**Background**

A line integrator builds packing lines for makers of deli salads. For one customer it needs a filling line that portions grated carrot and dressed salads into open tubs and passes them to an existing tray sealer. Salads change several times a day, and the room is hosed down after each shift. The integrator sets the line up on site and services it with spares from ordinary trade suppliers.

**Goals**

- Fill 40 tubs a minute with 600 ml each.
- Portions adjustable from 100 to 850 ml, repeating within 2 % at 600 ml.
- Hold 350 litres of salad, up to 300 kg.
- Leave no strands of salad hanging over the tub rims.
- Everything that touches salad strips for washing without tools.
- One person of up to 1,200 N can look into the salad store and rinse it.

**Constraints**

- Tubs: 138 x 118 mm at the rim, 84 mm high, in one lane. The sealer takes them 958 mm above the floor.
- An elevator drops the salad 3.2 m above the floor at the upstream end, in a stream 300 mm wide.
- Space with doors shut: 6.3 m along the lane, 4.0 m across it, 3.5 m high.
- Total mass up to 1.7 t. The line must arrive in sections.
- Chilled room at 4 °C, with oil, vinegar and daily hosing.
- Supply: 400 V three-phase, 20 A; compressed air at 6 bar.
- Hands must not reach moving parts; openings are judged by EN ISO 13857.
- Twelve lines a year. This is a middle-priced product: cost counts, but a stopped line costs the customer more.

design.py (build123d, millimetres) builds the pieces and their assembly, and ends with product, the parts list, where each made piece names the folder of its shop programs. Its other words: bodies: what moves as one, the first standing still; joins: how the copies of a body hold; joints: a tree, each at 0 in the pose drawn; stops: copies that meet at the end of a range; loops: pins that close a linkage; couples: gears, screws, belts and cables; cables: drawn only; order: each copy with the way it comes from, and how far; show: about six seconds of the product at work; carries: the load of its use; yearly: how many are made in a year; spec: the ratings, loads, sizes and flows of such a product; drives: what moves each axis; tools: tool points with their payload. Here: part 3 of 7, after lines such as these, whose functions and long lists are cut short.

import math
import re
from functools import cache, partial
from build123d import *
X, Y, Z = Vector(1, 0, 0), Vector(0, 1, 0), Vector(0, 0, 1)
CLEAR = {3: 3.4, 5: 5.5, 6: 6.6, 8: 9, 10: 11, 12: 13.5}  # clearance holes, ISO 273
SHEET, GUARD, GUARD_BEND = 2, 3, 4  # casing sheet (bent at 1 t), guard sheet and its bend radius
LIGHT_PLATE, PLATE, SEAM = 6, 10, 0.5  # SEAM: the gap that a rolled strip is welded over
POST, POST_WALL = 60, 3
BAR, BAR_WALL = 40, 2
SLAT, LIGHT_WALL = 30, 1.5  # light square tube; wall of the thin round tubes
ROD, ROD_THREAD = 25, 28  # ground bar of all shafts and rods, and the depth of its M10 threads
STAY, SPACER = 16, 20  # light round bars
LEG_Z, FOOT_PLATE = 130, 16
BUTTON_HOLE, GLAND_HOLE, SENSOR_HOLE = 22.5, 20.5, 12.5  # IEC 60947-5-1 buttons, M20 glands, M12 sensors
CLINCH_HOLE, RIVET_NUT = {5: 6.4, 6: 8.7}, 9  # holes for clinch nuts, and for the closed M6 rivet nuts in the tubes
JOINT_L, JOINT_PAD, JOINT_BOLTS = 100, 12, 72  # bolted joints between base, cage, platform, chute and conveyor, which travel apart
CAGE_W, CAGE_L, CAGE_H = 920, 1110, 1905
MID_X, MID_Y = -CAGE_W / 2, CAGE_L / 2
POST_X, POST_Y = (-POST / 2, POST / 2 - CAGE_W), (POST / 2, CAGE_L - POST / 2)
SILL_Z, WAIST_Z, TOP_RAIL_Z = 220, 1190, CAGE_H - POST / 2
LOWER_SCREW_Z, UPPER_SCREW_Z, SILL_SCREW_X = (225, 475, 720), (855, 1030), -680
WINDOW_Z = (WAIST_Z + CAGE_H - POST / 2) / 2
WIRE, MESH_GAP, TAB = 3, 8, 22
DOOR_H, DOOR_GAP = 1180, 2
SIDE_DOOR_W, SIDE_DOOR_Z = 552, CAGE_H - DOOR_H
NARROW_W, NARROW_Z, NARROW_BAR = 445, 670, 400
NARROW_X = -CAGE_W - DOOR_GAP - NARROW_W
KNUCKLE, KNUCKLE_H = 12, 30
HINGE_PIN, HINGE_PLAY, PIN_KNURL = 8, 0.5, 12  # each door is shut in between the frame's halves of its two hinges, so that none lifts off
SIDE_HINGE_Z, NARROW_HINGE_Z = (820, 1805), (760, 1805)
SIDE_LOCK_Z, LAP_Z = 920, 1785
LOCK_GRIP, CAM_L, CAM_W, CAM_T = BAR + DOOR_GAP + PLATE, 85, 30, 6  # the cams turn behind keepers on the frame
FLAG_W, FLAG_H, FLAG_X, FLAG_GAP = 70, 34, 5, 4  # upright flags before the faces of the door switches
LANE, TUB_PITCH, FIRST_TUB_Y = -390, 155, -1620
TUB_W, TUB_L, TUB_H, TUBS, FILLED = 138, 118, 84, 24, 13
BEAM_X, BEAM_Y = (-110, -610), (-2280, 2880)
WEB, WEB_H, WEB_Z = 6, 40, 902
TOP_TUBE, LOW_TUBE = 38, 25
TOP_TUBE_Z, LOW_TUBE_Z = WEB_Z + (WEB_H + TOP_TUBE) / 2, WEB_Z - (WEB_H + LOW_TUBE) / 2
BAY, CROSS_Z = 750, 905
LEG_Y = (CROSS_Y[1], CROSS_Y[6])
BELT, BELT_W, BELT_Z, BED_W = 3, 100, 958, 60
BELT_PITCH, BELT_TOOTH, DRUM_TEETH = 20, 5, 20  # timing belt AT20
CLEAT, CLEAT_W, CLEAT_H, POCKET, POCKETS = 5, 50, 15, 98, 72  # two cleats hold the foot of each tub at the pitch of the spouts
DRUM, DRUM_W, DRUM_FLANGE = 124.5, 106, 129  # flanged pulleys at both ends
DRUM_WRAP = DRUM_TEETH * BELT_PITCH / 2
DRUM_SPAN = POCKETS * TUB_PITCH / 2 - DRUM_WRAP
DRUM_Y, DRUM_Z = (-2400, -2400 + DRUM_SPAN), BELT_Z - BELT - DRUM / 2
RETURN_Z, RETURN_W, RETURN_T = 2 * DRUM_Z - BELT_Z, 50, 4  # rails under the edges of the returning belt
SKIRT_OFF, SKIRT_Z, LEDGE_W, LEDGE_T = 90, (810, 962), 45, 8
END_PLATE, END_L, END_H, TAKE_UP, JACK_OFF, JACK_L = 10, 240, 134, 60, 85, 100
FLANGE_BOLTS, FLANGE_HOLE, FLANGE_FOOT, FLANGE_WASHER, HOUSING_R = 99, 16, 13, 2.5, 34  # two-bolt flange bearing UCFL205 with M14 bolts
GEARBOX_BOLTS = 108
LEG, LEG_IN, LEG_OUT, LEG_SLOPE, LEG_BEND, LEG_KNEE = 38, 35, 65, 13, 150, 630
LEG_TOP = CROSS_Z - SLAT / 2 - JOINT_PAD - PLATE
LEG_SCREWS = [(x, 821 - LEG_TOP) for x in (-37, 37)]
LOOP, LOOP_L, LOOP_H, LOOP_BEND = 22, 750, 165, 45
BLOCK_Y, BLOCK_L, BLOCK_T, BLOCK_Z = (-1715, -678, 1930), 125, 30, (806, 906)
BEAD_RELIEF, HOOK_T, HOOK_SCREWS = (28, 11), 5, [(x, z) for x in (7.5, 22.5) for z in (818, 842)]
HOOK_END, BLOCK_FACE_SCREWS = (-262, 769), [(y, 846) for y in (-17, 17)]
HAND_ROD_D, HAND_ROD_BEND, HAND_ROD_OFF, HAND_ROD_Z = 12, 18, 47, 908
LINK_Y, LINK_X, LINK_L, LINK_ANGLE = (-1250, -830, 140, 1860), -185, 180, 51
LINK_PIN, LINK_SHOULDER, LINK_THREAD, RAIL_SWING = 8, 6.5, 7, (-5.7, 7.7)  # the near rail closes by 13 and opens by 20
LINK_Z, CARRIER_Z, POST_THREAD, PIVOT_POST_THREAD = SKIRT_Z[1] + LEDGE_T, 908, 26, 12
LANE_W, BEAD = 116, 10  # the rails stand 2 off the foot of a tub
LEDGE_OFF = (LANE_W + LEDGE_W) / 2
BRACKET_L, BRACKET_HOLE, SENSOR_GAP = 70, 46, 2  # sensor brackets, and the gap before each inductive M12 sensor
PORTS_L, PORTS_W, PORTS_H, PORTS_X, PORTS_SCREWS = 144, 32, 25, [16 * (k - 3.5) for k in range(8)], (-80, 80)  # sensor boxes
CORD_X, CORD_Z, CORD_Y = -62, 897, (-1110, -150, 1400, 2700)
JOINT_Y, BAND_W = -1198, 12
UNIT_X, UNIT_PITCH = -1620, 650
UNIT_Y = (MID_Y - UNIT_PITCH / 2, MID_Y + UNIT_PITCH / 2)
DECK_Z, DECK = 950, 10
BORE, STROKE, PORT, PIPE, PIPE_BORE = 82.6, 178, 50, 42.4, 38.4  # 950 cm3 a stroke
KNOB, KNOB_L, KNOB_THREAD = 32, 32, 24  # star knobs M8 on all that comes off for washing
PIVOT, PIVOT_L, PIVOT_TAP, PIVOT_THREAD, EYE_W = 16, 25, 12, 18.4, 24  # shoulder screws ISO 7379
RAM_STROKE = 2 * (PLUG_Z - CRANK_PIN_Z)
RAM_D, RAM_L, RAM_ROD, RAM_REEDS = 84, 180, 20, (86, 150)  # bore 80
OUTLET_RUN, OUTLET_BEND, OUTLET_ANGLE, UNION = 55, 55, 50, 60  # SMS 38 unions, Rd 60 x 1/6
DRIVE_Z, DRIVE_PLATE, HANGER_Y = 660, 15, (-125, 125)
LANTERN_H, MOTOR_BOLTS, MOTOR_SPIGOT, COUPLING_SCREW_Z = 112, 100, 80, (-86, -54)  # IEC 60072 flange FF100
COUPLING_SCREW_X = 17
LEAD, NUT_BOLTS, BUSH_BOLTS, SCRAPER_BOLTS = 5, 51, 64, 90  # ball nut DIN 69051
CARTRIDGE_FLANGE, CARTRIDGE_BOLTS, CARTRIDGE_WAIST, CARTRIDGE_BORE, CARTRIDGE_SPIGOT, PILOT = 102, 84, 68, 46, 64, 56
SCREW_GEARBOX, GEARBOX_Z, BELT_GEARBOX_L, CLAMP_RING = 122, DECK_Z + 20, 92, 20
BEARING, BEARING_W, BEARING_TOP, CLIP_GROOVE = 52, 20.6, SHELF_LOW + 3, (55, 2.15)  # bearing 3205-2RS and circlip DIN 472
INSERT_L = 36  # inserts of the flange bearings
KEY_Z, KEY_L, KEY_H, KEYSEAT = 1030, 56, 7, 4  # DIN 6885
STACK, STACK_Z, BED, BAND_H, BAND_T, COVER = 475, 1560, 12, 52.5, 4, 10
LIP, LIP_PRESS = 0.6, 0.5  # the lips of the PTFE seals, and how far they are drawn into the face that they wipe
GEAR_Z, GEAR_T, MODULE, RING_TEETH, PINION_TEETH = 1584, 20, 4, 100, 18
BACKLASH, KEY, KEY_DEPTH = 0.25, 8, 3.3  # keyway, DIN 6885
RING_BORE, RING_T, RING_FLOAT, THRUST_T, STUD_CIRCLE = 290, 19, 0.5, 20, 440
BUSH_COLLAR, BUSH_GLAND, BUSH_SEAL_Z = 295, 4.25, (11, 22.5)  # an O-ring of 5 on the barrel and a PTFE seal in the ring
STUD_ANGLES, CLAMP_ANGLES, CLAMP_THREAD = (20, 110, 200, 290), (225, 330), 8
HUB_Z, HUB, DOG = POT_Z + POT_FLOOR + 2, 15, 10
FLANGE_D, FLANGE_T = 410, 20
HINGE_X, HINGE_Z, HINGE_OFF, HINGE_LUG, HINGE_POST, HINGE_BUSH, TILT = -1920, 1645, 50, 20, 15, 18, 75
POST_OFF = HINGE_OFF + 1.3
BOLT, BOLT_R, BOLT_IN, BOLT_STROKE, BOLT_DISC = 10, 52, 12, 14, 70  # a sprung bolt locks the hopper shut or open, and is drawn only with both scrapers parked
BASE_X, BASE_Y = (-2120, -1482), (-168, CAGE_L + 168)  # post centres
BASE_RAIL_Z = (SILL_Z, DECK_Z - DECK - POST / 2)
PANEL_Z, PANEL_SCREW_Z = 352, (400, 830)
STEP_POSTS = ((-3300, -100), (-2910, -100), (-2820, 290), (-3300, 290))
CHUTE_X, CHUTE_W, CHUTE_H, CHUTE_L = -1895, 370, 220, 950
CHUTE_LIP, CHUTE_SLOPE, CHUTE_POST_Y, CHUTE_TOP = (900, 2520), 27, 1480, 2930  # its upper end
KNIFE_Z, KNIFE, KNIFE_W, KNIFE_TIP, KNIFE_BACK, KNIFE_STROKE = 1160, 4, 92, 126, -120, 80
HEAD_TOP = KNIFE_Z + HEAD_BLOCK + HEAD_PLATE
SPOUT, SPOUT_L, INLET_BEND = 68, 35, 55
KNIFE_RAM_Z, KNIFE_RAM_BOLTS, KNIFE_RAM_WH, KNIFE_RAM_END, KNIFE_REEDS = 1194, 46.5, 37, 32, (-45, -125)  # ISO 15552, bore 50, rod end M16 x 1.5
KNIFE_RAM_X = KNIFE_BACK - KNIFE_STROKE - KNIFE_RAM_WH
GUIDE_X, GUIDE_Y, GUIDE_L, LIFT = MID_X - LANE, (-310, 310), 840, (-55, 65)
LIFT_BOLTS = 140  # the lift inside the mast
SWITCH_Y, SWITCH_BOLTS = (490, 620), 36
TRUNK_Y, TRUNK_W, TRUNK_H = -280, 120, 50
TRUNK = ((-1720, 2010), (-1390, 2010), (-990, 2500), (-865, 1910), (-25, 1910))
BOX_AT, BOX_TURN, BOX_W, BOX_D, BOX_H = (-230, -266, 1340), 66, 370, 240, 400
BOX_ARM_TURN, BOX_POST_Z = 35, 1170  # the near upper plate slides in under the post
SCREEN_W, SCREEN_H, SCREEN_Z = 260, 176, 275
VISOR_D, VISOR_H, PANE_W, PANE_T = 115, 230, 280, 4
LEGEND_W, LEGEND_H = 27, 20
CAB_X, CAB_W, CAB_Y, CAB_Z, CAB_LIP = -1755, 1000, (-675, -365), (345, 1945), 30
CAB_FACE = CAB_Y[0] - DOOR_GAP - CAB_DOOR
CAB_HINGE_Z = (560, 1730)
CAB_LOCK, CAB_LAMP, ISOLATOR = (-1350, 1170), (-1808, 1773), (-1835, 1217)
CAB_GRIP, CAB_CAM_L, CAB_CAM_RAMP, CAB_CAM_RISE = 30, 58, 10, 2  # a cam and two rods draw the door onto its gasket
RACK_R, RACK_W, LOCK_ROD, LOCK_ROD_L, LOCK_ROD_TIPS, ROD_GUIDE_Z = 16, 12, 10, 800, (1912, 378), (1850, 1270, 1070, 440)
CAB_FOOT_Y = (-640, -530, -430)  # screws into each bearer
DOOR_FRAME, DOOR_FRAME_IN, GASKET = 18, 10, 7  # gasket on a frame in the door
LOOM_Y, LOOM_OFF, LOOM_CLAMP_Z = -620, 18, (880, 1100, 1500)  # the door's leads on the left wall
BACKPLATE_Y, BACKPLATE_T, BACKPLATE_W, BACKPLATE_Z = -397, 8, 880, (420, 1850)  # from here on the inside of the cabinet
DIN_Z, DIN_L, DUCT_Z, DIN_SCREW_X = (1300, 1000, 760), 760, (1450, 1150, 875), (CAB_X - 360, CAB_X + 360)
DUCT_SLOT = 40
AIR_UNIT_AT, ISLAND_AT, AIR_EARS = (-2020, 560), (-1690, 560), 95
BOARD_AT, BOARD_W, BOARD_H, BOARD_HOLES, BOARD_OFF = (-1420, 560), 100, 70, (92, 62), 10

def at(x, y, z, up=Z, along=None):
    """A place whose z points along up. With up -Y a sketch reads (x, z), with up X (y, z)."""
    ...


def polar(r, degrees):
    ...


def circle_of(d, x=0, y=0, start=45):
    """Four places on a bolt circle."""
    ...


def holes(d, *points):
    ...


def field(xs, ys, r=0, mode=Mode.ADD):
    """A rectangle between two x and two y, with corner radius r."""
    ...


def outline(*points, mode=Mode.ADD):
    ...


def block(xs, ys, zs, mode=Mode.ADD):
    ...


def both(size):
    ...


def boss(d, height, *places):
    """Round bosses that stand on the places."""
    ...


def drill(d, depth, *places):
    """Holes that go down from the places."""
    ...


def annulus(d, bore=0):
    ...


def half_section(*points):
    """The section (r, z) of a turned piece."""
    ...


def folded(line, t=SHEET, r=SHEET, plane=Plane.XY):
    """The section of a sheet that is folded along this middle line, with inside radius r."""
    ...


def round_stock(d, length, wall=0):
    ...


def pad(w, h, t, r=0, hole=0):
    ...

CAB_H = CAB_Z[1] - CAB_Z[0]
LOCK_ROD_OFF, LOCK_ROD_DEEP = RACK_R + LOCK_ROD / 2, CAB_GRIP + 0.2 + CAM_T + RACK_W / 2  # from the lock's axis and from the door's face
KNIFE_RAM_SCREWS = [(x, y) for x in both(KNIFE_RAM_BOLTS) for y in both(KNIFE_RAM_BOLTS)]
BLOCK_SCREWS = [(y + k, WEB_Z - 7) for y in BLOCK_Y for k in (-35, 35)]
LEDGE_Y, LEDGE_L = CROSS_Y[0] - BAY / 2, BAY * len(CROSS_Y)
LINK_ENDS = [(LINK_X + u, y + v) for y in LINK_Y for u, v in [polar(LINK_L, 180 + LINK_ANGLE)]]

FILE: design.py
def make_near_ledge():
    with BuildPart() as ledge:
        block(both(LEDGE_W), both(LEDGE_T), (0, LEDGE_L))
        drill(6, LEDGE_T, *[at(x - LANE - LEDGE_OFF, -LEDGE_T / 2, y - LEDGE_Y, -Y) for x, y in LINK_ENDS])
    return ledge.part


def make_guide_bead():
    return round_stock(BEAD, LEDGE_L)


def make_drive_end_plate():
    """About the drum's axis; the beam's end meets it at +x."""
    with BuildPart() as plate:
        with BuildSketch():
            field(both(END_L), both(END_H), 12)
            holes(ROD + 7, (0, 0))
            holes(14, *[(x, 0) for x in both(FLANGE_BOLTS)])
            holes(CLEAR[8], *[(0, z) for z in both(GEARBOX_BOLTS)])
        extrude(amount=END_PLATE)
    return plate.part


def make_idle_end_plate():
    """About the drum's axis; the bearing slides on it, one bolt over the other."""
    back = BEAM_Y[1] - DRUM_Y[1]
    with BuildPart() as plate:
        with BuildSketch():
            field((back, back + END_L), both(END_H), 12)
            SlotCenterToCenter(TAKE_UP, ROD + 7, mode=Mode.SUBTRACT)
            with Locations(*[(0, z) for z in both(FLANGE_BOLTS)]):
                SlotCenterToCenter(TAKE_UP, 15, mode=Mode.SUBTRACT)
        extrude(amount=END_PLATE)
    return plate.part


def make_jack_lug():
    return pad(20, 30, PLATE, hole=8)


def drum_shaft(overhang):
    """z = 0 at the lane's middle."""
    low, top = BEAM_X[1] - LANE - overhang, BEAM_X[0] - LANE + 12
    with BuildPart() as shaft:
        extrude(Pos(0, 0, low) * annulus(ROD), top - low)
        drill(DOG, ROD, at(ROD / 2, 0, DRUM_W / 2 + 13, X))
    return shaft.part


def make_drive_shaft():
    return drum_shaft(END_PLATE / 2 + BELT_GEARBOX_L + CLAMP_RING + 3)


def make_idle_shaft():
    return drum_shaft(12)


LEG_DROP = LEG_OUT / math.tan(math.radians(LEG_SLOPE))
LEG_LINE = [(0, LEG_TOP), (0, LEG_KNEE), (LEG_OUT, LEG_KNEE - LEG_DROP), (LEG_OUT, LEG_Z)]


def make_conveyor_leg():
    with BuildPart() as leg:
        with BuildLine(Plane.XZ):
            FilletPolyline(*LEG_LINE, radius=LEG_BEND)
        sweep(Pos(0, 0, LEG_TOP) * annulus(LEG, LEG - 2 * BAR_WALL))
    return leg.part


def make_leg_nut():
    with BuildPart() as nut:
        extrude(annulus(BAR, 16), FOOT_PLATE)
    return nut.part


def make_leg_bracket():
    with BuildPart() as bracket:
        with BuildSketch():
            outline((-62, 0), (62, 0), (62, -40), (38, -72), (-38, -72), (-62, -40))
            holes(CLEAR[6], *LEG_SCREWS)
        extrude(amount=GUARD)
    return bracket.part


LOOP_LINE = [(0, 0), (LOOP_L / 2, 0), (LOOP_L / 2, LOOP_H - LOOP), (0, LOOP_H - LOOP)]  # two halves, butt-welded


def make_hood_loop():
    with BuildPart() as loop:
        with BuildLine():
            FilletPolyline(*LOOP_LINE, radius=LOOP_BEND)
        sweep(at(*LOOP_LINE[0], 0, X) * annulus(LOOP, LOOP - 2 * LIGHT_WALL))
    return loop.part


def make_lane_hood():
    w = (BEAM_X[0] - BEAM_X[1] - LOOP - SHEET) / 2
    with BuildPart() as hood:
        line = [(-w, -85), (-w, 10), (w, 10), (w, -85)]
        extrude(folded(line, r=4, plane=Plane.XZ), LOOP_L / 2 + 5, both=True)
    return hood.part


def make_blue_block():
    """x = 0 on the web; it is relieved round the beam's lower tube."""
    low, top = (z - WEB_Z for z in BLOCK_Z)
    with BuildPart() as support:
        block((0, BLOCK_T), both(BLOCK_L), (low, top))
        block((0, BEAD_RELIEF[1]), both(BLOCK_L), [LOW_TUBE_Z - WEB_Z + z for z in both(BEAD_RELIEF[0])], Mode.SUBTRACT)
        drill(6, 22, *[at(0, y - BLOCK_Y[0], z - WEB_Z, -X) for y, z in BLOCK_SCREWS[:2]])
        drill(6, 20, *[at(x, way * BLOCK_L / 2, z - WEB_Z, Y * way) for way in (1, -1) for x, z in HOOK_SCREWS])
        drill(6, 22, *[at(BLOCK_T, y, z - WEB_Z, X) for y, z in BLOCK_FACE_SCREWS])
    return support.part


def make_hook():
    with BuildPart() as hook:
        with BuildSketch():
            field((-170, BLOCK_T), (752, 853), 0)
            fillet(vertices().sort_by(Axis.X)[-2:].sort_by(Axis.Y)[0], 55)
            field((-200, -4), (786, 900), 22, Mode.SUBTRACT)
            holes(CLEAR[6], *HOOK_SCREWS, (HOOK_END[0] - BEAM_X[0] - WEB / 2, HOOK_END[1]))
        extrude(amount=HOOK_T)
    return hook.part


def make_hook_strap():
    """About the screw in the hook's end: it passes under the skirt and carries the return rail."""
    top, skirt = RETURN_Z - RETURN_T - HOOK_END[1], LANE + SKIRT_OFF - HOOK_END[0]
    with BuildPart() as strap:
        with BuildSketch():
            outline((12, -12), (12, 12), (skirt + 14, 12), (skirt - 8, 30), (skirt - 8, top), (skirt - 35, top), (skirt - 35, 20), (skirt + 5, -12))
            holes(6, (0, 0))
        extrude(amount=HOOK_T)
    return strap.part


def make_rail_link():
    with BuildPart() as link:
        with BuildSketch():
            with Locations((LINK_L / 2, 0)):
                SlotCenterToCenter(LINK_L, 22)
            holes(LINK_PIN + 0.3, (0, 0), (LINK_L, 0))
        extrude(amount=LIGHT_PLATE)
    return link.part


def link_post(thread, depth):
    high = LINK_Z - CARRIER_Z - LIGHT_PLATE
    with BuildPart() as post:
        extrude(annulus(SPACER), high)
        drill(thread, depth, (0, 0, high))
    return post.part


def make_link_post():
    return link_post(8, POST_THREAD)


def make_pivot_post():
    return link_post(6, PIVOT_POST_THREAD)


def make_joint_band():
    """About the beam's upper tube."""
    r, drop = TOP_TUBE / 2, WEB_Z - WEB_H / 2 - TOP_TUBE_Z
    with BuildPart() as band:
        with BuildSketch():
            Circle(r + 4)
            field((WEB / 2, r + 1), (drop + 2, 0))
            field((-2 * r, WEB / 2), (drop, 2 * r), mode=Mode.SUBTRACT)
            holes(TOP_TUBE + 0.3, (0, 0))
        extrude(amount=BAND_W)
        drill(6, r + 1, at(r + 1, WEB_Z - 7 - TOP_TUBE_Z, BAND_W / 2, X))
    return band.part


def make_link_carrier():
    with BuildPart() as carrier:
        with BuildSketch():
            field((LINK_X - 16, BEAM_X[0] - WEB / 2), both(32))
        extrude(amount=LIGHT_PLATE)
    return carrier.part


HAND_ROD = [(SHEET, JOINT_Y - 25), (HAND_ROD_OFF, JOINT_Y - 25), (HAND_ROD_OFF, BEAM_Y[0] + 60), (SHEET, BEAM_Y[0] + 60)]


def make_hand_rod():
    with BuildPart() as rod:
        with BuildLine():
            FilletPolyline(*HAND_ROD, radius=HAND_ROD_BEND)
        sweep(at(*HAND_ROD[0], 0, X) * annulus(HAND_ROD_D))
    return rod.part


def make_sensor_bracket():
    with BuildPart() as bracket:
        with BuildSketch():
            field(both(36), (0, BRACKET_L))
            holes(SENSOR_HOLE, (0, BRACKET_HOLE))
        extrude(amount=GUARD)
    return bracket.part


# ---------------------------------------------------------------- standard parts
CAP_HEAD = {3: 5.5, 5: 8.5, 6: 10, 8: 13, 10: 16}
HEX = {5: (8, 3.5, 4.7), 6: (10, 4, 5.2), 8: (13, 5.3, 6.8), 10: (16, 6.4, 8.4), 14: (21, 8.8, 12.8)}  # across flats, head, nut


def hexagon(flats, height, z=0):
    with BuildSketch(Plane.XY.offset(z), mode=Mode.PRIVATE) as section:
        RegularPolygon(flats / 2, 6, major_radius=False)
    extrude(section.sketch, height)


@cache
def make_cap_screw(d, length):
    with BuildPart() as screw:
        boss(d, length, (0, 0, -length))
        boss(CAP_HEAD[d], d)
        drill(0.8 * d, 0.55 * d, (0, 0, d))
    return screw.part


@cache
def make_hex_screw(d, length):
    with BuildPart() as screw:
        boss(d, length, (0, 0, -length))
        hexagon(*HEX[d][:2])
    return screw.part


@cache
def make_button_screw(d, length):
    with BuildPart() as screw:
        revolve(half_section((0, -length), (d / 2, -length), (d / 2, 0), (0.95 * d, 0), (0.86 * d, 0.22 * d), (0.38 * d, 0.55 * d), (0, 0.55 * d)))
    return screw.part


@cache
def make_sunk_screw(d, length):
    with BuildPart() as screw:
        revolve(half_section((0, -length), (d / 2, -length), (d / 2, -0.62 * d), (1.12 * d, 0), (0, 0)))
        drill(0.6 * d, 0.4 * d, (0, 0, 0))
    return screw.part


@cache
def make_nut(d):
    with BuildPart() as nut:
        hexagon(HEX[d][0], HEX[d][2])
        drill(d, HEX[d][2], (0, 0, HEX[d][2]))
    return nut.part


def make_clinch_nut(d, body, height):
    with BuildPart() as nut:
        revolve(half_section((d / 2, -0.9), (CLINCH_HOLE[d] / 2, -0.9), (CLINCH_HOLE[d] / 2, 0), (body / 2, 0), (body / 2, height), (d / 2, height)))
    return nut.part


def make_rivet_nut():
    """z = 0 flush with the tube; the fold that setting raises behind the wall is left off."""
    with BuildPart() as nut:
        revolve(half_section((3.1, 0), (RIVET_NUT / 2, 0), (RIVET_NUT / 2, -23), (0, -23), (0, -20), (3, -20), (3, -8), (3.1, -8)))
    return nut.part


@cache
def make_thin_nut(d, flats):
    """ISO 4035."""
    with BuildPart() as nut:
        hexagon(flats, d / 2)
        drill(d, d / 2, (0, 0, d / 2))
    return nut.part


def make_threaded_rod(d, length):
    with BuildPart() as rod:
        boss(d, length, (0, 0, -length))
    return rod.part


def make_grooved_pin(d, length):
    return round_stock(d + 0.04, length)


def make_key():
    """DIN 6885 A; z = 0 on the floor of its seat."""
    with BuildPart() as key:
        with BuildSketch():
            SlotOverall(KEY_L, KEY)
        extrude(amount=KEY_H)
    return key.part


@cache
def make_lock_nut(d):
    with BuildPart() as nut:
        hexagon(d + 5, 5)
        drill(d, 5, (0, 0, 5))
    return nut.part


@cache
def make_shoulder_screw(d, length, thread, tip):
    """ISO 7379; z = 0 at the shoulder."""
    with BuildPart() as screw:
        boss(thread, tip, (0, 0, -tip))
        boss(d, length)
        boss(1.5 * d, d / 2 + 3, (0, 0, length))
        drill(0.5 * d, 0.4 * d, (0, 0, length + d / 2 + 3))
    return screw.part


@cache
def make_o_ring(bore, cord):
    with BuildPart() as ring:
        Torus((bore + cord) / 2, cord / 2)
    return ring.part


@cache
def make_ring(d, bore, width):
    """A bearing's ring, a washer or a lip seal."""
    with BuildPart() as ring:
        extrude(annulus(d, bore), width)
    return ring.part


def make_circlip():
    """DIN 472, as it sits in its groove."""
    with BuildPart() as clip:
        extrude(annulus(CLIP_GROOVE[0], BEARING - 5), 2)
        block((0, BEARING), both(10), (0, 2), Mode.SUBTRACT)
    return clip.part


def make_bush_seal():
    """Spring-loaded U-ring of PTFE, open upward; the tip of its lip turns inward and leads the scraper ring on. Its spring is left off."""
    root, heel, high = RING_BORE / 2 - BUSH_GLAND, RING_BORE / 2 - 0.3, 2.6
    lip = [(heel, 1 - high), (RING_BORE / 2 + LIP_PRESS, high - 1.5), (heel, high)]
    with BuildPart() as seal:
        revolve(half_section((root, -high), (heel, -high), *lip, *[(r - LIP, z) for r, z in lip[::-1]], (root + LIP, 1 - high), (root + LIP, high), (root, high)))
    return seal.part


def make_face_seal(groove, gap):
    """Spring-loaded U-ring of PTFE, open inward; z = 0 on the face that it wipes. Its spring is left off."""
    middle, width, depth = groove
    lips, heel, top = (middle - width) / 2 + 0.5, (middle + width) / 2, gap + depth
    with BuildPart() as seal:
        revolve(half_section((lips, -LIP_PRESS), (heel, gap), (heel, top), (lips, top), (lips, top - LIP), (heel - 1, top - LIP), (heel - 1, gap + LIP), (lips, LIP - LIP_PRESS)))
    return seal.part


@cache
def make_star_knob():
    with BuildPart() as knob:
        boss(8, KNOB_L, (0, 0, -KNOB_L))
        boss(18, 10)
        with BuildSketch(Plane.XY.offset(10)):
            Circle(KNOB / 2)
            with PolarLocations(0.56 * KNOB, 5):
                Circle(0.17 * KNOB, mode=Mode.SUBTRACT)
        extrude(amount=12)
    return knob.part


@cache
def make_set_screw(d, length):
    with BuildPart() as screw:
        boss(d, length, (0, 0, -length))
        drill(d / 2, d / 2, (0, 0, 0))
    return screw.part


def make_bearing_insert():
    """Its set screw lies toward -x."""
    with BuildPart() as ring:
        extrude(annulus(40, ROD), INSERT_L)
        drill(6, 10, at(-20, 0, INSERT_L - 5, -X))
    return ring.part


def barbs(w, h, z, lean):
    """Two catches along x at y = -h/2 and h/2; they bear at height z, and their ramps lead toward lean."""
    for side in (-1, 1):
        with BuildSketch(Plane.YZ, mode=Mode.PRIVATE) as barb:
            outline((side * h / 2, z), (side * (h / 2 + lean[0]), z), (side * h / 2, z + lean[1]))
        extrude(barb.sketch, w / 2, both=True)


def make_foot():
    with BuildPart() as foot:
        revolve(half_section((0, 0), (52, 0), (52, 6), (16, 14), (11, 24), (8, 24), (8, 175), (0, 175)))
        boss(30, 6, (-42, -30, 0))
        boss(12, 40, (-46, -33, 0))  # floor anchor
    return foot.part


def make_mesh(w, h, columns, rows):
    """Welded wire, w by h between its edge wires; z = 0 on top of the upright wires."""
    with BuildPart() as mesh:
        boss(WIRE, h + 6, *[at(w * (k / columns - 0.5), -h / 2 - 3, -WIRE / 2, Y) for k in range(columns + 1)])
        boss(WIRE, w + 6, *[at(-w / 2 - 3, h * (k / rows - 0.5), 0.6 - 1.5 * WIRE, X) for k in range(rows + 1)])
    return mesh.part


def make_hinge_pin():
    """z = 0 under its head; the knurl is driven into the frame's half."""
    r, knurl, tip = HINGE_PIN / 2, HINGE_PIN / 2 + 0.09, 1 - 2 * KNUCKLE_H
    with BuildPart() as pin:
        revolve(half_section((0, tip), (r - 1, tip), (r, tip + 1), (r, -PIN_KNURL), (knurl, -PIN_KNURL), (knurl, 0), (5.5, 0), (5.5, 2), (3, 4), (0, 4)))
    return pin.part


def make_hinge_socket():
    with BuildPart() as half:
        with BuildSketch():
            Circle(KNUCKLE / 2)
            field((0, 15), both(KNUCKLE))
            holes(HINGE_PIN + 0.1, (0, 0))
        extrude(amount=KNUCKLE_H)
    return half.part


def make_lock_body(grip, d=20, plate=0):
    with BuildPart() as body:
        boss(d, grip, (0, 0, -grip))
        boss(32, 6)
        if plate:
            block(both(30), (20 - plate, 20), (0, 6))
        drill(12.1, grip + 6, (0, 0, 6))
    return body.part


def make_lock_spindle(grip, handle=0, square=CAM_T):
    with BuildPart() as spindle:
        boss(12, grip + 6.4, (0, 0, -grip - 0.2))
        boss(24, 12, (0, 0, 6.2))
        block(both(20 if handle else 8), (-handle or -16, 16 * (not handle)), (8, 18.2 if handle else 28))
        block(both(8), both(8), (-grip - square, -grip))
        drill(6, 14, at(0, 0, -grip - square, -Z))
    return spindle.part


def make_lock_pinion():
    """Its teeth, and those of the rods, are left off."""
    with BuildPart() as pinion:
        boss(2 * RACK_R - 0.4, RACK_W)
        block(both(8.2), both(8.2), (0, RACK_W), Mode.SUBTRACT)
    return pinion.part


def make_lock_rod():
    """z = 0 at its tip, whose ramp looks toward -y."""
    r = LOCK_ROD / 2
    with BuildPart() as rod:
        with BuildSketch(Plane.YZ):
            outline((-r, -LOCK_ROD_L), (r, -LOCK_ROD_L), (r, 0), (CAB_CAM_RISE - r, 0), (-r, -CAB_CAM_RISE / math.tan(math.radians(CAB_CAM_RAMP))))
        extrude(amount=r, both=True)
    return rod.part


def make_gland():
    with BuildPart() as gland:
        boss(20, 10, (0, 0, -10))
        hexagon(24, 5)
        revolve(half_section((0, 5), (11.5, 5), (11.5, 17), (8, 22), (0, 22)))
        drill(12.4, 32, (0, 0, 22))
    return gland.part


def make_grommet(hole, bore, wall):
    r, b = hole / 2, bore / 2
    with BuildPart() as grommet:
        revolve(half_section((b, 2), (r + 3, 2), (r + 3, 0), (r, 0), (r, -wall), (r + 1, -wall), (r - 0.5, -wall - 2), (b, -wall - 2)))
    return grommet.part


def make_button(kind="flush"):
    """22 mm control units with their legend plates; z = 0 on the panel. Contact blocks are drawn as part of the barrel."""
    with BuildPart() as button:
        boss(22, 42, (0, 0, -42))
        if kind == "double":
            with BuildSketch():
                SlotOverall(54, 30, rotation=90)
            extrude(amount=12)
        elif kind == "stop":
            revolve(half_section((0, 0), (15, 0), (15, 14), (13, 14), (13, 26), (20, 28), (20, 40), (15, 45), (0, 46)))
        elif kind == "isolator":
            block(both(66), both(54), (0, 16))
            boss(48, 14, (0, 0, 16))
            block((-36, 22), both(16), (30, 46))
        else:
            revolve(half_section((0, 0), (15, 0), (15, 9), (13.5, 11), (11.5, 11), (11.5, 9.5), (0, 10)))
        if kind not in ("stop", "isolator"):
            block(both(LEGEND_W), (0, LEGEND_H + (27 if kind == "double" else 15)), (0, 1))
        if kind == "selector":
            block(both(7), both(22), (9, 28))
    return button.part


def make_screen():
    with BuildPart() as screen:
        block(both(SCREEN_W), both(SCREEN_H), (0, 6))
        block(both(SCREEN_W - 40), both(SCREEN_H - 40), (5, 6), Mode.SUBTRACT)
        block(both(SCREEN_W - 16.4), both(SCREEN_H - 16.4), (-48, 0))
        barbs(SCREEN_W / 2, SCREEN_H - 16.4, -SHEET, (0.8, -4))
    return screen.part


def make_signal_tower():
    tiers = [p for z in (26, 54, 82) for p in ((19, z), (19, z + 22), (20, z + 22), (20, z + 28))]
    with BuildPart() as tower:
        revolve(half_section((0, -14), (11, -14), (11, 0), (20, 0), (20, 26), *tiers, (20, 132), (15, 143), (6, 148), (0, 148)))
    return tower.part


def make_door_switch():
    with BuildPart() as switch:
        block((-14, FLAG_X - FLAG_GAP - POST_X[0]), both(SWITCH_BOLTS + 26), (0, 26))
        drill(CLEAR[6], 26, *[(0, y, 26) for y in both(SWITCH_BOLTS)])
    return switch.part


def make_sensor():
    """M12 barrel; z = 0 at its face."""
    with BuildPart() as sensor:
        boss(12, 60, (0, 0, -60))
    return sensor.part


def make_sensor_box():
    """Eight M8 sockets; its trunk cable leaves the -x end."""
    with BuildPart() as box:
        block(both(PORTS_L), both(PORTS_W), (0, PORTS_H))
        boss(10, 8, *[(x, 0, PORTS_H) for x in PORTS_X])
        block(both(PORTS_L + 32), both(PORTS_W), (0, 4))
        drill(CLEAR[5], 4, *[(x, 0, 4) for x in PORTS_SCREWS])
    return box.part


# ---------------------------------------------------------------- motors, actuators and their fittings
def make_auger_gearbox():
    """Bevel-planetary gearbox with its servo lying toward -x; it hangs by its top face and pilot. z = 0 under it."""
    with BuildPart() as case:
        boss(110, SCREW_GEARBOX)
        boss(PILOT - 0.04, 3, (0, 0, SCREW_GEARBOX))
        boss(104, 130, at(-40, 0, 60, -X))
        boss(116, 12, at(-170, 0, 60, -X))
        boss(106, 210, at(-182, 0, 60, -X))
        boss(26, 25, at(-360, 40, 60, Y))
        drill(36, SCREW_GEARBOX + 3, (0, 0, SCREW_GEARBOX + 3))
        drill(44.1, SCREW_GEARBOX - 7.8, (0, 0, SCREW_GEARBOX - 3.9))
        drill(8, 20, *[(x, y, SCREW_GEARBOX) for x, y in circle_of(CARTRIDGE_BOLTS)])
    return case.part


def make_auger_output():
    """Hollow shaft; the screw's shaft and key slide in it."""
    with BuildPart() as output:
        extrude(Pos(0, 0, 4) * annulus(44, ROD + 0.03), SCREW_GEARBOX - 8)
        block((-ROD / 2 - KEY_DEPTH, 0), both(KEY + 0.03), (0, SCREW_GEARBOX), Mode.SUBTRACT)
    return output.part


def clamp_seat(length):
    return at(22, -10, length + 0.5 + CLAMP_RING / 2, -Y)

def make_hollow_output(length):
    """Hollow shaft with a slit clamping hub."""
    top, seat = length + 0.5 + CLAMP_RING, clamp_seat(length)
    with BuildPart() as output:
        boss(44, length - 3, (0, 0, 4))
        boss(66, CLAMP_RING, (0, 0, length + 0.5))
        drill(ROD, top, (0, 0, top))
        block((0, 40), both(2), (length + 0.5, top), Mode.SUBTRACT)
        drill(14, 30, seat * at(0, 0, 0, -Z))
        drill(CLEAR[8], 10, seat)
        drill(8, 40, seat)
    return output.part


def make_piston_motor():
    """z = 0 at its flange; the shaft points up."""
    with BuildPart() as motor:
        revolve(half_section((0, 3), (MOTOR_SPIGOT / 2, 3), (MOTOR_SPIGOT / 2, 0), (59, 0), (59, -10), (43, -10), (43, -225), (38, -235), (0, -235)))
        boss(26, 25, at(-35, 0, -200, -X))
        drill(19.1, 60, (0, 0, 3))
        drill(CLEAR[6], 10, *circle_of(MOTOR_BOLTS))
    return motor.part


def make_motor_shaft():
    with BuildPart() as shaft:
        boss(19, 57 + 34, (0, 0, -57))
    return shaft.part


COUPLING_Z = COUPLING_SCREW_Z[0] - 8
COUPLING_SEATS = [at(COUPLING_SCREW_X, -7, z - COUPLING_Z, -Y) for z in COUPLING_SCREW_Z]


def make_coupling():
    """A screw draws each slit hub shut on its shaft."""
    with BuildPart() as coupling:
        revolve(half_section((9.5, 0), (25, 0), (25, 16), (21, 16), (21, 32), (25, 32), (25, 48), (8, 48), (8, 26), (9.5, 26)))
        for hub in ((0, 16), (32, 48)):
            block((0, 25), both(2), hub, Mode.SUBTRACT)
        drill(11, 20, *[seat * at(0, 0, 0, -Z) for seat in COUPLING_SEATS])
        drill(CLEAR[6], 7, *COUPLING_SEATS)
        drill(6, 30, *COUPLING_SEATS)
    return coupling.part


SPINDLE_TOP = DECK_Z - DECK - 3


def make_ball_spindle():
    """z = 0 at the shoulder that stands on its bearings."""
    top = SPINDLE_TOP - DRIVE_Z + DRIVE_PLATE
    with BuildPart() as spindle:
        revolve(half_section((0, -68), (8, -68), (8, -44), (10, -44), (10, 0), (12.5, 0), (12.5, top), (0, top)))
    return spindle.part


def make_ball_nut():
    """z = 0 on the flange that lies under the yoke."""
    with BuildPart() as nut:
        revolve(half_section((12.55, -10), (31, -10), (31, 0), (20, 0), (20, 56), (12.55, 56)))
        drill(CLEAR[6], 10, *circle_of(NUT_BOLTS))
    return nut.part


def make_linear_bearing():
    with BuildPart() as bearing:
        with BuildSketch():
            SlotOverall(BUSH_BOLTS + 14, 30)
            Circle(22)
        extrude(amount=8)
        boss(40, 90)
        drill(ROD + 0.08, 90, (0, 0, 90))
        drill(CLEAR[6], 8, *[(x, 0, 8) for x in both(BUSH_BOLTS)])
    return bearing.part


def make_scraper_motor():
    """z = 0 at its flange; the shaft points up."""
    with BuildPart() as motor:
        revolve(half_section((0, 0), (56, 0), (56, -110), (52, -116), (52, -285), (44, -300), (0, -300)))
        boss(26, 25, at(0, 45, -260, Y))
        drill(32.1, 60, (0, 0, 0))
        drill(6, 16, *circle_of(SCRAPER_BOLTS))
    return motor.part


def make_scraper_shaft():
    seat = GEAR_Z - STACK_Z
    with BuildPart() as shaft:
        boss(32, 60 + seat, (0, 0, -60))
        boss(ROD, GEAR_T - 1, (0, 0, seat))
        block((0, ROD / 2 + 3), both(8), (seat, seat + GEAR_T - 2))
        drill(8, 22, (0, 0, seat + GEAR_T - 1))
    return shaft.part


def eye(z):
    boss(28, EYE_W, at(0, -EYE_W / 2, z, Y))
    drill(PIVOT + 0.06, EYE_W, at(0, EYE_W / 2, z, Y))


def make_ram_barrel(d, length, stroke, rod):
    """An air cylinder or gas strut on its rear eye at z = 0; the piston's room is at its front end."""
    with BuildPart() as barrel:
        boss(18, 20, (0, 0, 8))
        boss(d, length - 26, (0, 0, 26))
        eye(0)
        drill(d - 4, stroke + 20, (0, 0, length - 20))
        drill(rod + 0.1, 20, (0, 0, length))
    return barrel.part


def make_valve_ram():
    """With a reed switch at each end of its stroke."""
    with BuildPart() as ram:
        add(make_ram_barrel(RAM_D, RAM_L, RAM_STROKE, RAM_ROD))
        for z in RAM_REEDS:
            block(both(20), (-RAM_D / 2 - 6, 1.5 - RAM_D / 2), (z - 10, z + 10))
    return ram.part


def make_ram_rod(d, length, left, rod, reach):
    """Its piston and rod, with so much of the stroke left to go out, and the front eye at z = reach."""
    low = length - 40 - left
    with BuildPart() as piston:
        boss(d - 4.1, 20, (0, 0, low))
        boss(rod, reach - 10 - low, (0, 0, low))
        eye(reach)
    return piston.part


def make_knife_barrel():
    """z = 0 at its front face."""
    with BuildPart() as barrel:
        with BuildSketch():
            field(both(64), both(64), 8)
        extrude(amount=-106 - KNIFE_STROKE)
        boss(40, PLATE)
        drill(50, KNIFE_STROKE + 25, (0, 0, -30))
        drill(20.1, 30 + PLATE, (0, 0, PLATE))
        drill(8, 18, *KNIFE_RAM_SCREWS)
        for z in KNIFE_REEDS:
            block(both(10), (32, 38), (z - 12, z + 12))
    return barrel.part


def make_knife_rod():
    tip = KNIFE_BACK - KNIFE_RAM_X
    with BuildPart() as rod:
        boss(49.9, 25, (0, 0, -55))
        boss(20, tip + 30, (0, 0, -30))
        boss(16, KNIFE_RAM_END, (0, 0, tip))
    return rod.part


def make_hopper_bolt():
    """Solenoid with a threaded nose; z = 0 on the post's outer face."""
    with BuildPart() as case:
        boss(16, HINGE_POST, (0, 0, -HINGE_POST))
        boss(36, 70)
        drill(BOLT + 0.06, HINGE_POST + 10, (0, 0, 10))
        drill(16.1, 30 + BOLT_STROKE, (0, 0, 40 + BOLT_STROKE))
    return case.part


def make_bolt_plunger():
    tip = HINGE_OFF - POST_OFF - HINGE_POST - BOLT_IN
    with BuildPart() as plunger:
        revolve(half_section((0, tip), (BOLT / 2 - 1, tip), (BOLT / 2, tip + 1), (BOLT / 2, 10), (8, 10), (8, 40), (0, 40)))
    return plunger.part


def make_lift_actuator():
    """z = 0 on its flange, under the roof plate."""
    with BuildPart() as case:
        with BuildSketch():
            field(both(72), both(72), 8)
        extrude(amount=340)
        boss(70, 200, (0, 0, 340))
        block(both(90), both(LIFT_BOLTS + 26), (-12, 0))
        drill(40, LIFT[1] - LIFT[0] + 50, (0, 0, 210))
        drill(ROD + 0.1, 60, (0, 0, 48))
        drill(CLEAR[8], 12, *[(0, y, 0) for y in both(LIFT_BOLTS)])
    return case.part


def make_lift_rod():
    low = HEAD_TOP - CAGE_H
    with BuildPart() as rod:
        boss(ROD, 100 - low, (0, 0, low))
        boss(39.9, 46, (0, 0, 42 - LIFT[0]))
        drill(10, 28, at(0, 0, low, -Z))
    return rod.part


def make_belt_gearbox():
    """Hollow-shaft gearbox with its motor along +y; z = 0 on the end plate."""
    with BuildPart() as case:
        boss(130, BELT_GEARBOX_L)
        boss(90, 260, at(0, 40, 50, Y))
        drill(44.1, BELT_GEARBOX_L, (0, 0, BELT_GEARBOX_L))
        drill(8, 18, *[at(0, y, 0, -Z) for y in both(GEARBOX_BOLTS)])
    return case.part


def make_flange_housing():
    with BuildPart() as housing:
        with BuildSketch():
            SlotOverall(FLANGE_BOLTS + 31, 31)
            Circle(HOUSING_R)
        extrude(amount=FLANGE_FOOT)
        boss(66, 27)
        drill(40.1, 27, (0, 0, 27))
        drill(FLANGE_HOLE, FLANGE_FOOT, *[(x, 0, FLANGE_FOOT) for x in both(FLANGE_BOLTS)])
    return housing.part


def make_drum():
    """Flanged timing pulley; its teeth are left off."""
    r, w, flange = DRUM / 2, DRUM_W / 2, DRUM_FLANGE / 2
    with BuildPart() as drum:
        revolve(half_section((ROD / 2, -w), (flange, -w), (flange, 2 - w), (r, 2 - w), (r, w - 2), (flange, w - 2), (flange, w), (24, w), (24, w + 24), (23, w + 25), (ROD / 2, w + 25)))
        drill(DOG, 48, at(24, 0, w + 13, X))
    return drum.part


def on_belt(s):
    """A place on the belt's back, s along its pitch line from the top of the drive drum."""
    side, s = divmod(s, DRUM_SPAN + DRUM_WRAP)
    turn = 180 * max(s - DRUM_SPAN, 0) / DRUM_WRAP
    return Rot(180 * side, 0, 0) * Pos(0, min(s, DRUM_SPAN) - DRUM_SPAN / 2) * Rot(-turn, 0, 0) * Pos(0, 0, DRUM / 2 + BELT)


def make_belt():
    with BuildPart() as belt:
        with BuildSketch(Plane.YZ):
            SlotCenterToCenter(DRUM_SPAN, DRUM + 2 * BELT)
            SlotCenterToCenter(DRUM_SPAN, DRUM, mode=Mode.SUBTRACT)
            with GridLocations(0, DRUM - BELT_TOOTH, 1, 2):
                Rectangle(DRUM_SPAN - TAKE_UP, BELT_TOOTH)
        extrude(amount=BELT_W / 2, both=True)
        with Locations(*[on_belt(FIRST_TUB_Y - DRUM_Y[0] + TUB_PITCH * k + end) * Pos(0, 0, (CLEAT_H - 1) / 2) for k in range(POCKETS) for end in both(POCKET + CLEAT)]):
            Box(CLEAT_W, CLEAT, CLEAT_H + 1)
    return belt.part


def weld_bend(run, radius, angle):
    """The middle line of a bend that leaves z = 0 upward and turns toward +x."""
    with BuildLine(Plane.XZ, mode=Mode.PRIVATE) as path:
        Line((0, 0), (0, run))
        JernArc((0, run), (0, 1), radius, -angle)
    return path.wire()


def bend_end(run, radius, angle):
    c, s = polar(1, angle)
    return at(radius * (1 - c), 0, run + radius * s, Vector(s, 0, c), Y)


OUTLET, INLET = (OUTLET_RUN, OUTLET_BEND, OUTLET_ANGLE), (10, INLET_BEND, 90)


def make_weld_bend(run, radius, angle):
    """Hygienic bend with a male union."""
    with BuildPart() as bend:
        sweep(annulus(PIPE, PIPE_BORE), weld_bend(run, radius, angle))
        extrude(bend_end(run, radius, angle) * annulus(UNION, PIPE_BORE), 18)
    return bend.part


HOSE_END_L = 108


def make_hose_end():
    """Union nut, liner and crimped sleeve; z = 0 at the end of the bend."""
    b, u = PIPE_BORE / 2, UNION / 2
    with BuildPart() as end:
        revolve(half_section((u, 4), (37, 4), (37, 24), (23, 27), (23, 36), (28, 38), (28, HOSE_END_L), (b, HOSE_END_L), (b, 18), (u, 18)))
    return end.part


def make_rinse_union():
    with BuildPart() as union:
        revolve(half_section((24, 0), (28, 0), (28, 8), (35, 10), (35, 26), (33, 28), (27, 28), (27, 24), (24, 24)))
    return union.part


def make_clamp_base():
    with BuildPart() as base:
        boss(8, CLAMP_THREAD, (0, 0, -CLAMP_THREAD))
        boss(24, FLANGE_T)
        boss(12, 14, (0, 0, FLANGE_T))
    return base.part


def make_clamp_head():
    """Its toe points to -x, its lever up and sideways."""
    with BuildPart() as head:
        revolve(half_section((0, 0), (14, 0), (14, 10), (8, 24), (0, 26)))
        block((-28, 0), both(22), (0, 8))
        boss(10, 85, at(2, -6, 17, Vector(0.6, -0.7, 0.42).normalized(), Vector(0.7, 0.6, 0)))
        drill(12.1, 14, at(0, 0, 0, -Z))
    return head.part


def make_hand_screw():
    with BuildPart() as screw:
        boss(10, 25, (0, 0, -25))
        boss(38, 3)
        boss(24, 15)
        block(both(70), both(10), (11, 29))
    return screw.part


def make_flanged_bush():
    with BuildPart() as bush:
        revolve(half_section((8.03, -HINGE_POST), (HINGE_BUSH / 2, -HINGE_POST), (HINGE_BUSH / 2, 0), (12, 0), (12, 1), (8.03, 1)))
    return bush.part


def make_clamp_lever():
    with BuildPart() as lever:
        boss(8, 22, (0, 0, -22))
        revolve(half_section((0, 0), (8, 0), (8, 14), (10.5, 14), (10.5, 42), (6, 48), (0, 48)))
        way = Vector(0, 0.94, 0.34).normalized()
        boss(7, 80, at(0, 0, 36, way, X))
        with Locations(tuple(Z * 36 + way * 82)):
            Sphere(10)
    return lever.part


def make_cord_switch():
    """z = 0 on the web."""
    out = CORD_X - BEAM_X[0] - WEB / 2
    with BuildPart() as switch:
        boss(6, WEB, (0, 0, -WEB))
        boss(20, out)
        revolve(half_section((0, out - 15), (21, out - 15), (21, out + 11), (16, out + 16), (0, out + 16)))
        boss(18, 55, at(-55, 0, out, X))
        boss(11, 140, at(-75, 0, out, X))
    return switch.part


def make_cord_eye():
    out = CORD_X - BEAM_X[0] - WEB / 2
    with BuildPart() as post:
        boss(6, WEB, (0, 0, -WEB))
        boss(12, out + 8)
        drill(5, 12, at(6, 0, out, X))
    return post.part


def make_wash_gun():
    """z = 0 at its hose tail; it hangs below."""
    with BuildPart() as gun:
        revolve(half_section((0, 0), (11, 0), (11, -25), (24, -28), (24, -52), (19, -56), (21, -170), (0, -170)))
        boss(62, 150, at(-85, 0, -165, X))
        boss(76, 30, at(-110, 0, -165, X))
        with BuildSketch(Plane.XZ):
            field((10, 105), (-185, -45), 28)
            field((22, 93), (-173, -57), 18, Mode.SUBTRACT)
            field((40, 52), (-175, -75))
        extrude(amount=9, both=True)
    return gun.part


# ---------------------------------------------------------------- cabinet gear; z = 0 on the backplate
def make_eared_unit(w, h, depth, ears, upright=True):
    """A drive or an air unit with two fixing ears."""
    with BuildPart() as unit:
        with BuildSketch():
            Rectangle(*((w, 2 * ears + 20) if upright else (2 * ears + 20, h)))
            holes(CLEAR[5], *[(0, k) if upright else (k, 0) for k in (-ears, ears)])
        extrude(amount=4)
        block(both(w), both(h), (0, depth))
        with Locations((0, h / 4, depth)):  # display or gauge
            Box(w * 0.6, h / 6, 4, mode=Mode.SUBTRACT)
    return unit.part


def make_air_unit():
    """Shut-off valve, filter-regulator with gauge, and dump valve."""
    with BuildPart() as unit:
        add(make_eared_unit(160, 50, 110, AIR_EARS, False))
        boss(44, 95, at(0, -25, 80, -Y))
        boss(36, 55, at(0, 25, 80, Y))
        boss(40, 22, (0, 0, 106))
        boss(26, 25, at(-55, 25, 80, Y))
        block((40, 72), (25, 70), (62, 98))
    return unit.part


def make_din_rail():
    """EN 60715, 35 x 7.5."""
    with BuildPart() as rail:
        block(both(DIN_L), both(27), (0, 7.5))
        block(both(DIN_L), both(35), (6.5, 7.5))
        block(both(DIN_L), both(25), (1, 7.5), Mode.SUBTRACT)
        drill(CLEAR[5], 1, *[(x - CAB_X, 0, 1) for x in DIN_SCREW_X])
    return rail.part


def make_din_unit(w, h, depth, poles=1):
    """Gear that clips on the rail."""
    with BuildPart() as unit:
        block(both(w), both(h), (2, depth * 0.7))
        block(both(w), both(h * 0.55), (2, depth))
        block(both(w), both(35.2), (2, 7.5), Mode.SUBTRACT)
        barbs(w, 35.2, 6.5, (-0.7, -3))
        if poles > 1:
            with Locations((0, 0, depth)), GridLocations(w / poles, 0, poles - 1, 1):
                Box(1, h, depth * 0.8, mode=Mode.SUBTRACT)
    return unit.part


def make_duct():
    with BuildPart() as duct:
        block(both(DIN_L), both(60), (0, 60))
        block(both(DIN_L), both(56), (2, 60), Mode.SUBTRACT)
        with Locations((0, 0, 33)), GridLocations(DUCT_SLOT, 0, 18, 1):
            Box(12, 60, 54, mode=Mode.SUBTRACT)
        drill(CLEAR[5], 2, *[(x - CAB_X, 0, 2) for x in DIN_SCREW_X])
    return duct.part


def make_spacer():
    with BuildPart() as spacer:
        hexagon(5.5, BOARD_OFF)
        boss(3, 5, (0, 0, -5))
        drill(3, 7, (0, 0, BOARD_OFF))
    return spacer.part


def make_cable_clamp():
    """z = 0 on the wall; the cables run along y."""
    with BuildPart() as clamp:
        block(both(25), both(25), (0, 3))
        boss(32, 12, at(0, -6, LOOM_OFF, Y))
        drill(26, 12, at(0, 6, LOOM_OFF, Y))
    return clamp.part


def make_knob():
    with BuildPart() as knob:
        revolve(half_section((0, -12), (3, -12), (3, 0), (8, 0), (8, 8), (17, 12), (17, 22), (10, 26), (0, 26)))
    return knob.part


def make_door_gasket():
    """Drawn free; the shut door squeezes it by 2."""
    w, h = CAB_W - 2 * DOOR_FRAME_IN - DOOR_FRAME, CAB_H - 2 * DOOR_FRAME_IN - DOOR_FRAME
    with BuildPart() as gasket:
        with BuildSketch():
            field(both(w + 12), both(h + 12), 12)
            field(both(w - 12), both(h - 12), 4, Mode.SUBTRACT)
        extrude(amount=GASKET)
    return gasket.part


# ---------------------------------------------------------------- tubs
def tub_walls(inset, low, top):
    """Two sections of the tub's tapered body."""
    size = lambda z: (TUB_W - 28 + 14 * z / TUB_H - 2 * inset, TUB_L - 28 + 14 * z / TUB_H - 2 * inset, 20 + 7 * z / TUB_H - inset)
    return [Pos(0, 0, z) * RectangleRounded(*size(z), mode=Mode.PRIVATE) for z in (low, top)]


def make_tub():
    body, room = tub_walls(0, 0, TUB_H), tub_walls(0.8, 0.8, TUB_H)
    with BuildPart() as tub:
        loft(body)
        with BuildSketch(Plane.XY.offset(TUB_H)):
            RectangleRounded(TUB_W, TUB_L, 33)
        extrude(amount=-2.5)
        for length, width, turn in ((TUB_L, TUB_W, 0), (TUB_W, TUB_L, 90)):  # ribs up the walls
            wall = lambda z: (width - 28) / 2 + 7 * z / TUB_H
            for side, y in [(side, y) for side in (0, 180) for y in ((length - 70) * k / 3 for k in (-1.5, -0.5, 0.5, 1.5))]:
                with BuildSketch(Plane.XZ.rotated((0, 0, turn + side)).offset(y)):
                    outline((wall(16) - 0.4, 16), (wall(20) + 1, 20), (wall(64) + 1, 64), (wall(68) - 0.4, 68))
                extrude(amount=1.5, both=True)
        loft(room, mode=Mode.SUBTRACT)
    return tub.part


def make_portion():
    heap = tub_walls(1, 0.8, 56)
    with BuildPart() as portion:
        loft(heap)
        with Locations((0, 0, 56)):
            Cone(46, 16, 18, align=(Align.CENTER, Align.CENTER, Align.MIN))
    return portion.part


def make_tub_stack(tubs):
    body = tub_walls(0, 0, TUB_H)
    with BuildPart() as stack:
        loft(body)
        with BuildSketch(Plane.XY.offset(TUB_H)):
            RectangleRounded(TUB_W - 14, TUB_L - 14, 27)
        extrude(amount=10 * tubs)
        with BuildSketch(*[Plane.XY.offset(TUB_H + 10 * k) for k in range(tubs + 1)]):
            RectangleRounded(TUB_W, TUB_L, 33)
        extrude(amount=-2.5)
    return stack.part


# ---------------------------------------------------------------- places
UNITS = [Pos(UNIT_X, y) for y in UNIT_Y]
HEAD, MAST = Pos(LANE, MID_Y), Pos(MID_X, MID_Y)
POSTS = [(x, y) for y in POST_Y for x in POST_X]
BASE_POSTS = [(BASE_X[1], BASE_Y[0], X), (BASE_X[1], BASE_Y[1], Y), (BASE_X[0], BASE_Y[1], -X), (BASE_X[0], BASE_Y[0], -Y)]
LEGS = [(x + way.X * -LEG_IN, y, way) for y in LEG_Y for x, way in zip(BEAM_X, (X, -X))]
FEET = POSTS + [p[:2] for p in BASE_POSTS] + list(STEP_POSTS) + [(x + way.X * LEG_OUT, y) for x, y, way in LEGS]
WINDOWS = [at(MID_X, 0, WINDOW_Z, -Y), at(MID_X, CAGE_L, WINDOW_Z, Y, -X)]
PLATES = [at(0, 0, 0, -Y), at(0, CAGE_L + GUARD, 0, -Y)]
PLATE_NUTS = [at(x, y, z, way) for y, way in ((0, -Y), (CAGE_L, Y)) for x in POST_X for z in LOWER_SCREW_Z + UPPER_SCREW_Z] + [at(SILL_SCREW_X, 0, SILL_Z, -Y)]
PANEL_NUTS = [at(x, y, z, Z, turn) * at(*(way * POST / 2), way) for x, y, turn in BASE_POSTS for way in (X, -Y) for z in PANEL_SCREW_Z]
SWITCH_NUTS = [Pos(POST_X[0], y + k, CAGE_H) for y in SWITCH_Y for k in both(SWITCH_BOLTS)]
BEARER_NUTS = [Pos(x, y, CAB_Z[0]) for x in BASE_X for y in CAB_FOOT_Y]
TRUNK_PIVOTS = [at(x, y, z, way) for x, z in TRUNK[1:4] for y, way in ((TRUNK_Y, -Y), (TRUNK_Y + TRUNK_W, Y))]
SIDE_DOORS = [at(BAR + DOOR_GAP, y, SIDE_DOOR_Z, X) for y in (0, CAGE_L - SIDE_DOOR_W)]
NARROWS = [at(NARROW_X, 0, NARROW_Z, -Y), at(NARROW_X + DOOR_GAP, CAGE_L - BAR, NARROW_Z, -Y)]
CAB_DOOR_AT = at(CAB_X, CAB_FACE, sum(CAB_Z) / 2, -Y)
# Hinge lines: x, y, the way to the frame, heights
HINGES = [(DOOR_GAP / 2, -KNUCKLE / 2, -X, SIDE_HINGE_Z), (DOOR_GAP / 2, CAGE_L + KNUCKLE / 2, -X, SIDE_HINGE_Z),
          (-CAGE_W - DOOR_GAP / 2, -KNUCKLE / 2, X, NARROW_HINGE_Z), (CAB_X - (CAB_W + KNUCKLE) / 2, CAB_Y[0] - DOOR_GAP / 2 + KNUCKLE / 2, Y, CAB_HINGE_Z)]
LOCKS = [at(BAR + DOOR_GAP, SIDE_DOOR_W - BAR / 2, SIDE_LOCK_Z, X, -Z), at(NARROW_X + BAR / 2, 0, NARROW_Z + NARROW_BAR, -Y, -X), at(CAB_LOCK[0], CAB_FACE, CAB_LOCK[1], -Y)]
CAMS = [lock * Pos(0, 0, -grip - CAM_T - 0.2) for lock, grip in zip(LOCKS, (LOCK_GRIP, LOCK_GRIP, CAB_GRIP))]
LOCK_RODS = [at(CAB_LOCK[0] - way * LOCK_ROD_OFF, CAB_FACE + LOCK_ROD_DEEP, CAB_LOCK[1], Z * way, X * way) for way in (1, -1)]
KEEPER_X = BASE_X[1] + POST / 2 - 0.5
# Mesh fields: width and height between the door's tubes, then their places
SIDE_FIELD = (SIDE_DOOR_W - 2 * BAR, (DOOR_H - 3 * BAR) / 2)
NARROW_FIELDS = ((NARROW_W - 2 * BAR, NARROW_BAR - 1.5 * BAR), (NARROW_W - 2 * BAR, DOOR_H - NARROW_BAR - 1.5 * BAR))
SIDE_MESHES = [door * Pos(SIDE_DOOR_W / 2, z, -17) for door in SIDE_DOORS for z in (BAR + SIDE_FIELD[1] / 2, DOOR_H - BAR - SIDE_FIELD[1] / 2)]
LOW_MESHES = [door * Pos(NARROW_W / 2, BAR + NARROW_FIELDS[0][1] / 2, -17) for door in NARROWS]
HIGH_MESHES = [door * Pos(NARROW_W / 2, DOOR_H - BAR - NARROW_FIELDS[1][1] / 2, -17) for door in NARROWS]
RUNS = [at(x, TRUNK_Y + TRUNK_W / 2, z, -Y, Vector(u - x, 0, v - z).normalized()) for (x, z), (u, v) in zip(TRUNK, TRUNK[1:])]
RUNGS = ((90, 260), (70, 250, 430), (260, 480), (110, 330, 550, 770))
BOX = at(*BOX_AT, Z, Vector(*polar(1, BOX_TURN)))
BOX_ARM_WAY, BOX_ARM_SIDE = Vector(*polar(1, 90 + BOX_ARM_TURN)), Vector(*polar(1, BOX_ARM_TURN))
BOX_FRONT, VISOR_FRONT = BOX * at(0, -BOX_D / 2, 0, -Y), BOX * at(0, -BOX_D / 2 - VISOR_D, 0, -Y)
BACKPLATE = at(0, BACKPLATE_Y, 0, -Y)
CHUTE = at(CHUTE_X, *CHUTE_LIP, Vector(0, *polar(1, 90 + CHUTE_SLOPE)))
CHUTE_POST_X = [CHUTE_X + k for k in both(CHUTE_W + BAR)]
# Pads of the bolted joints: to the cage, the platform and the chute, and over the conveyor's legs
PADS = [*[at(BASE_X[1] + POST / 2, y, SILL_Z, X) for y in (GUARD + BAR / 2, CAGE_L - GUARD - BAR / 2)], at(BASE_X[0] - POST / 2, STEP_POSTS[2][1], SILL_Z, -X),
        *[at(x, BASE_Y[1] + POST / 2, z, Y) for x in CHUTE_POST_X for z in BASE_RAIL_Z], *[at(x, y, CROSS_Z - SLAT / 2, -Z, Y) for x, y, _ in LEGS]]
FLANGES = [p * Pos(0, 0, JOINT_PAD + PLATE) for p in PADS]
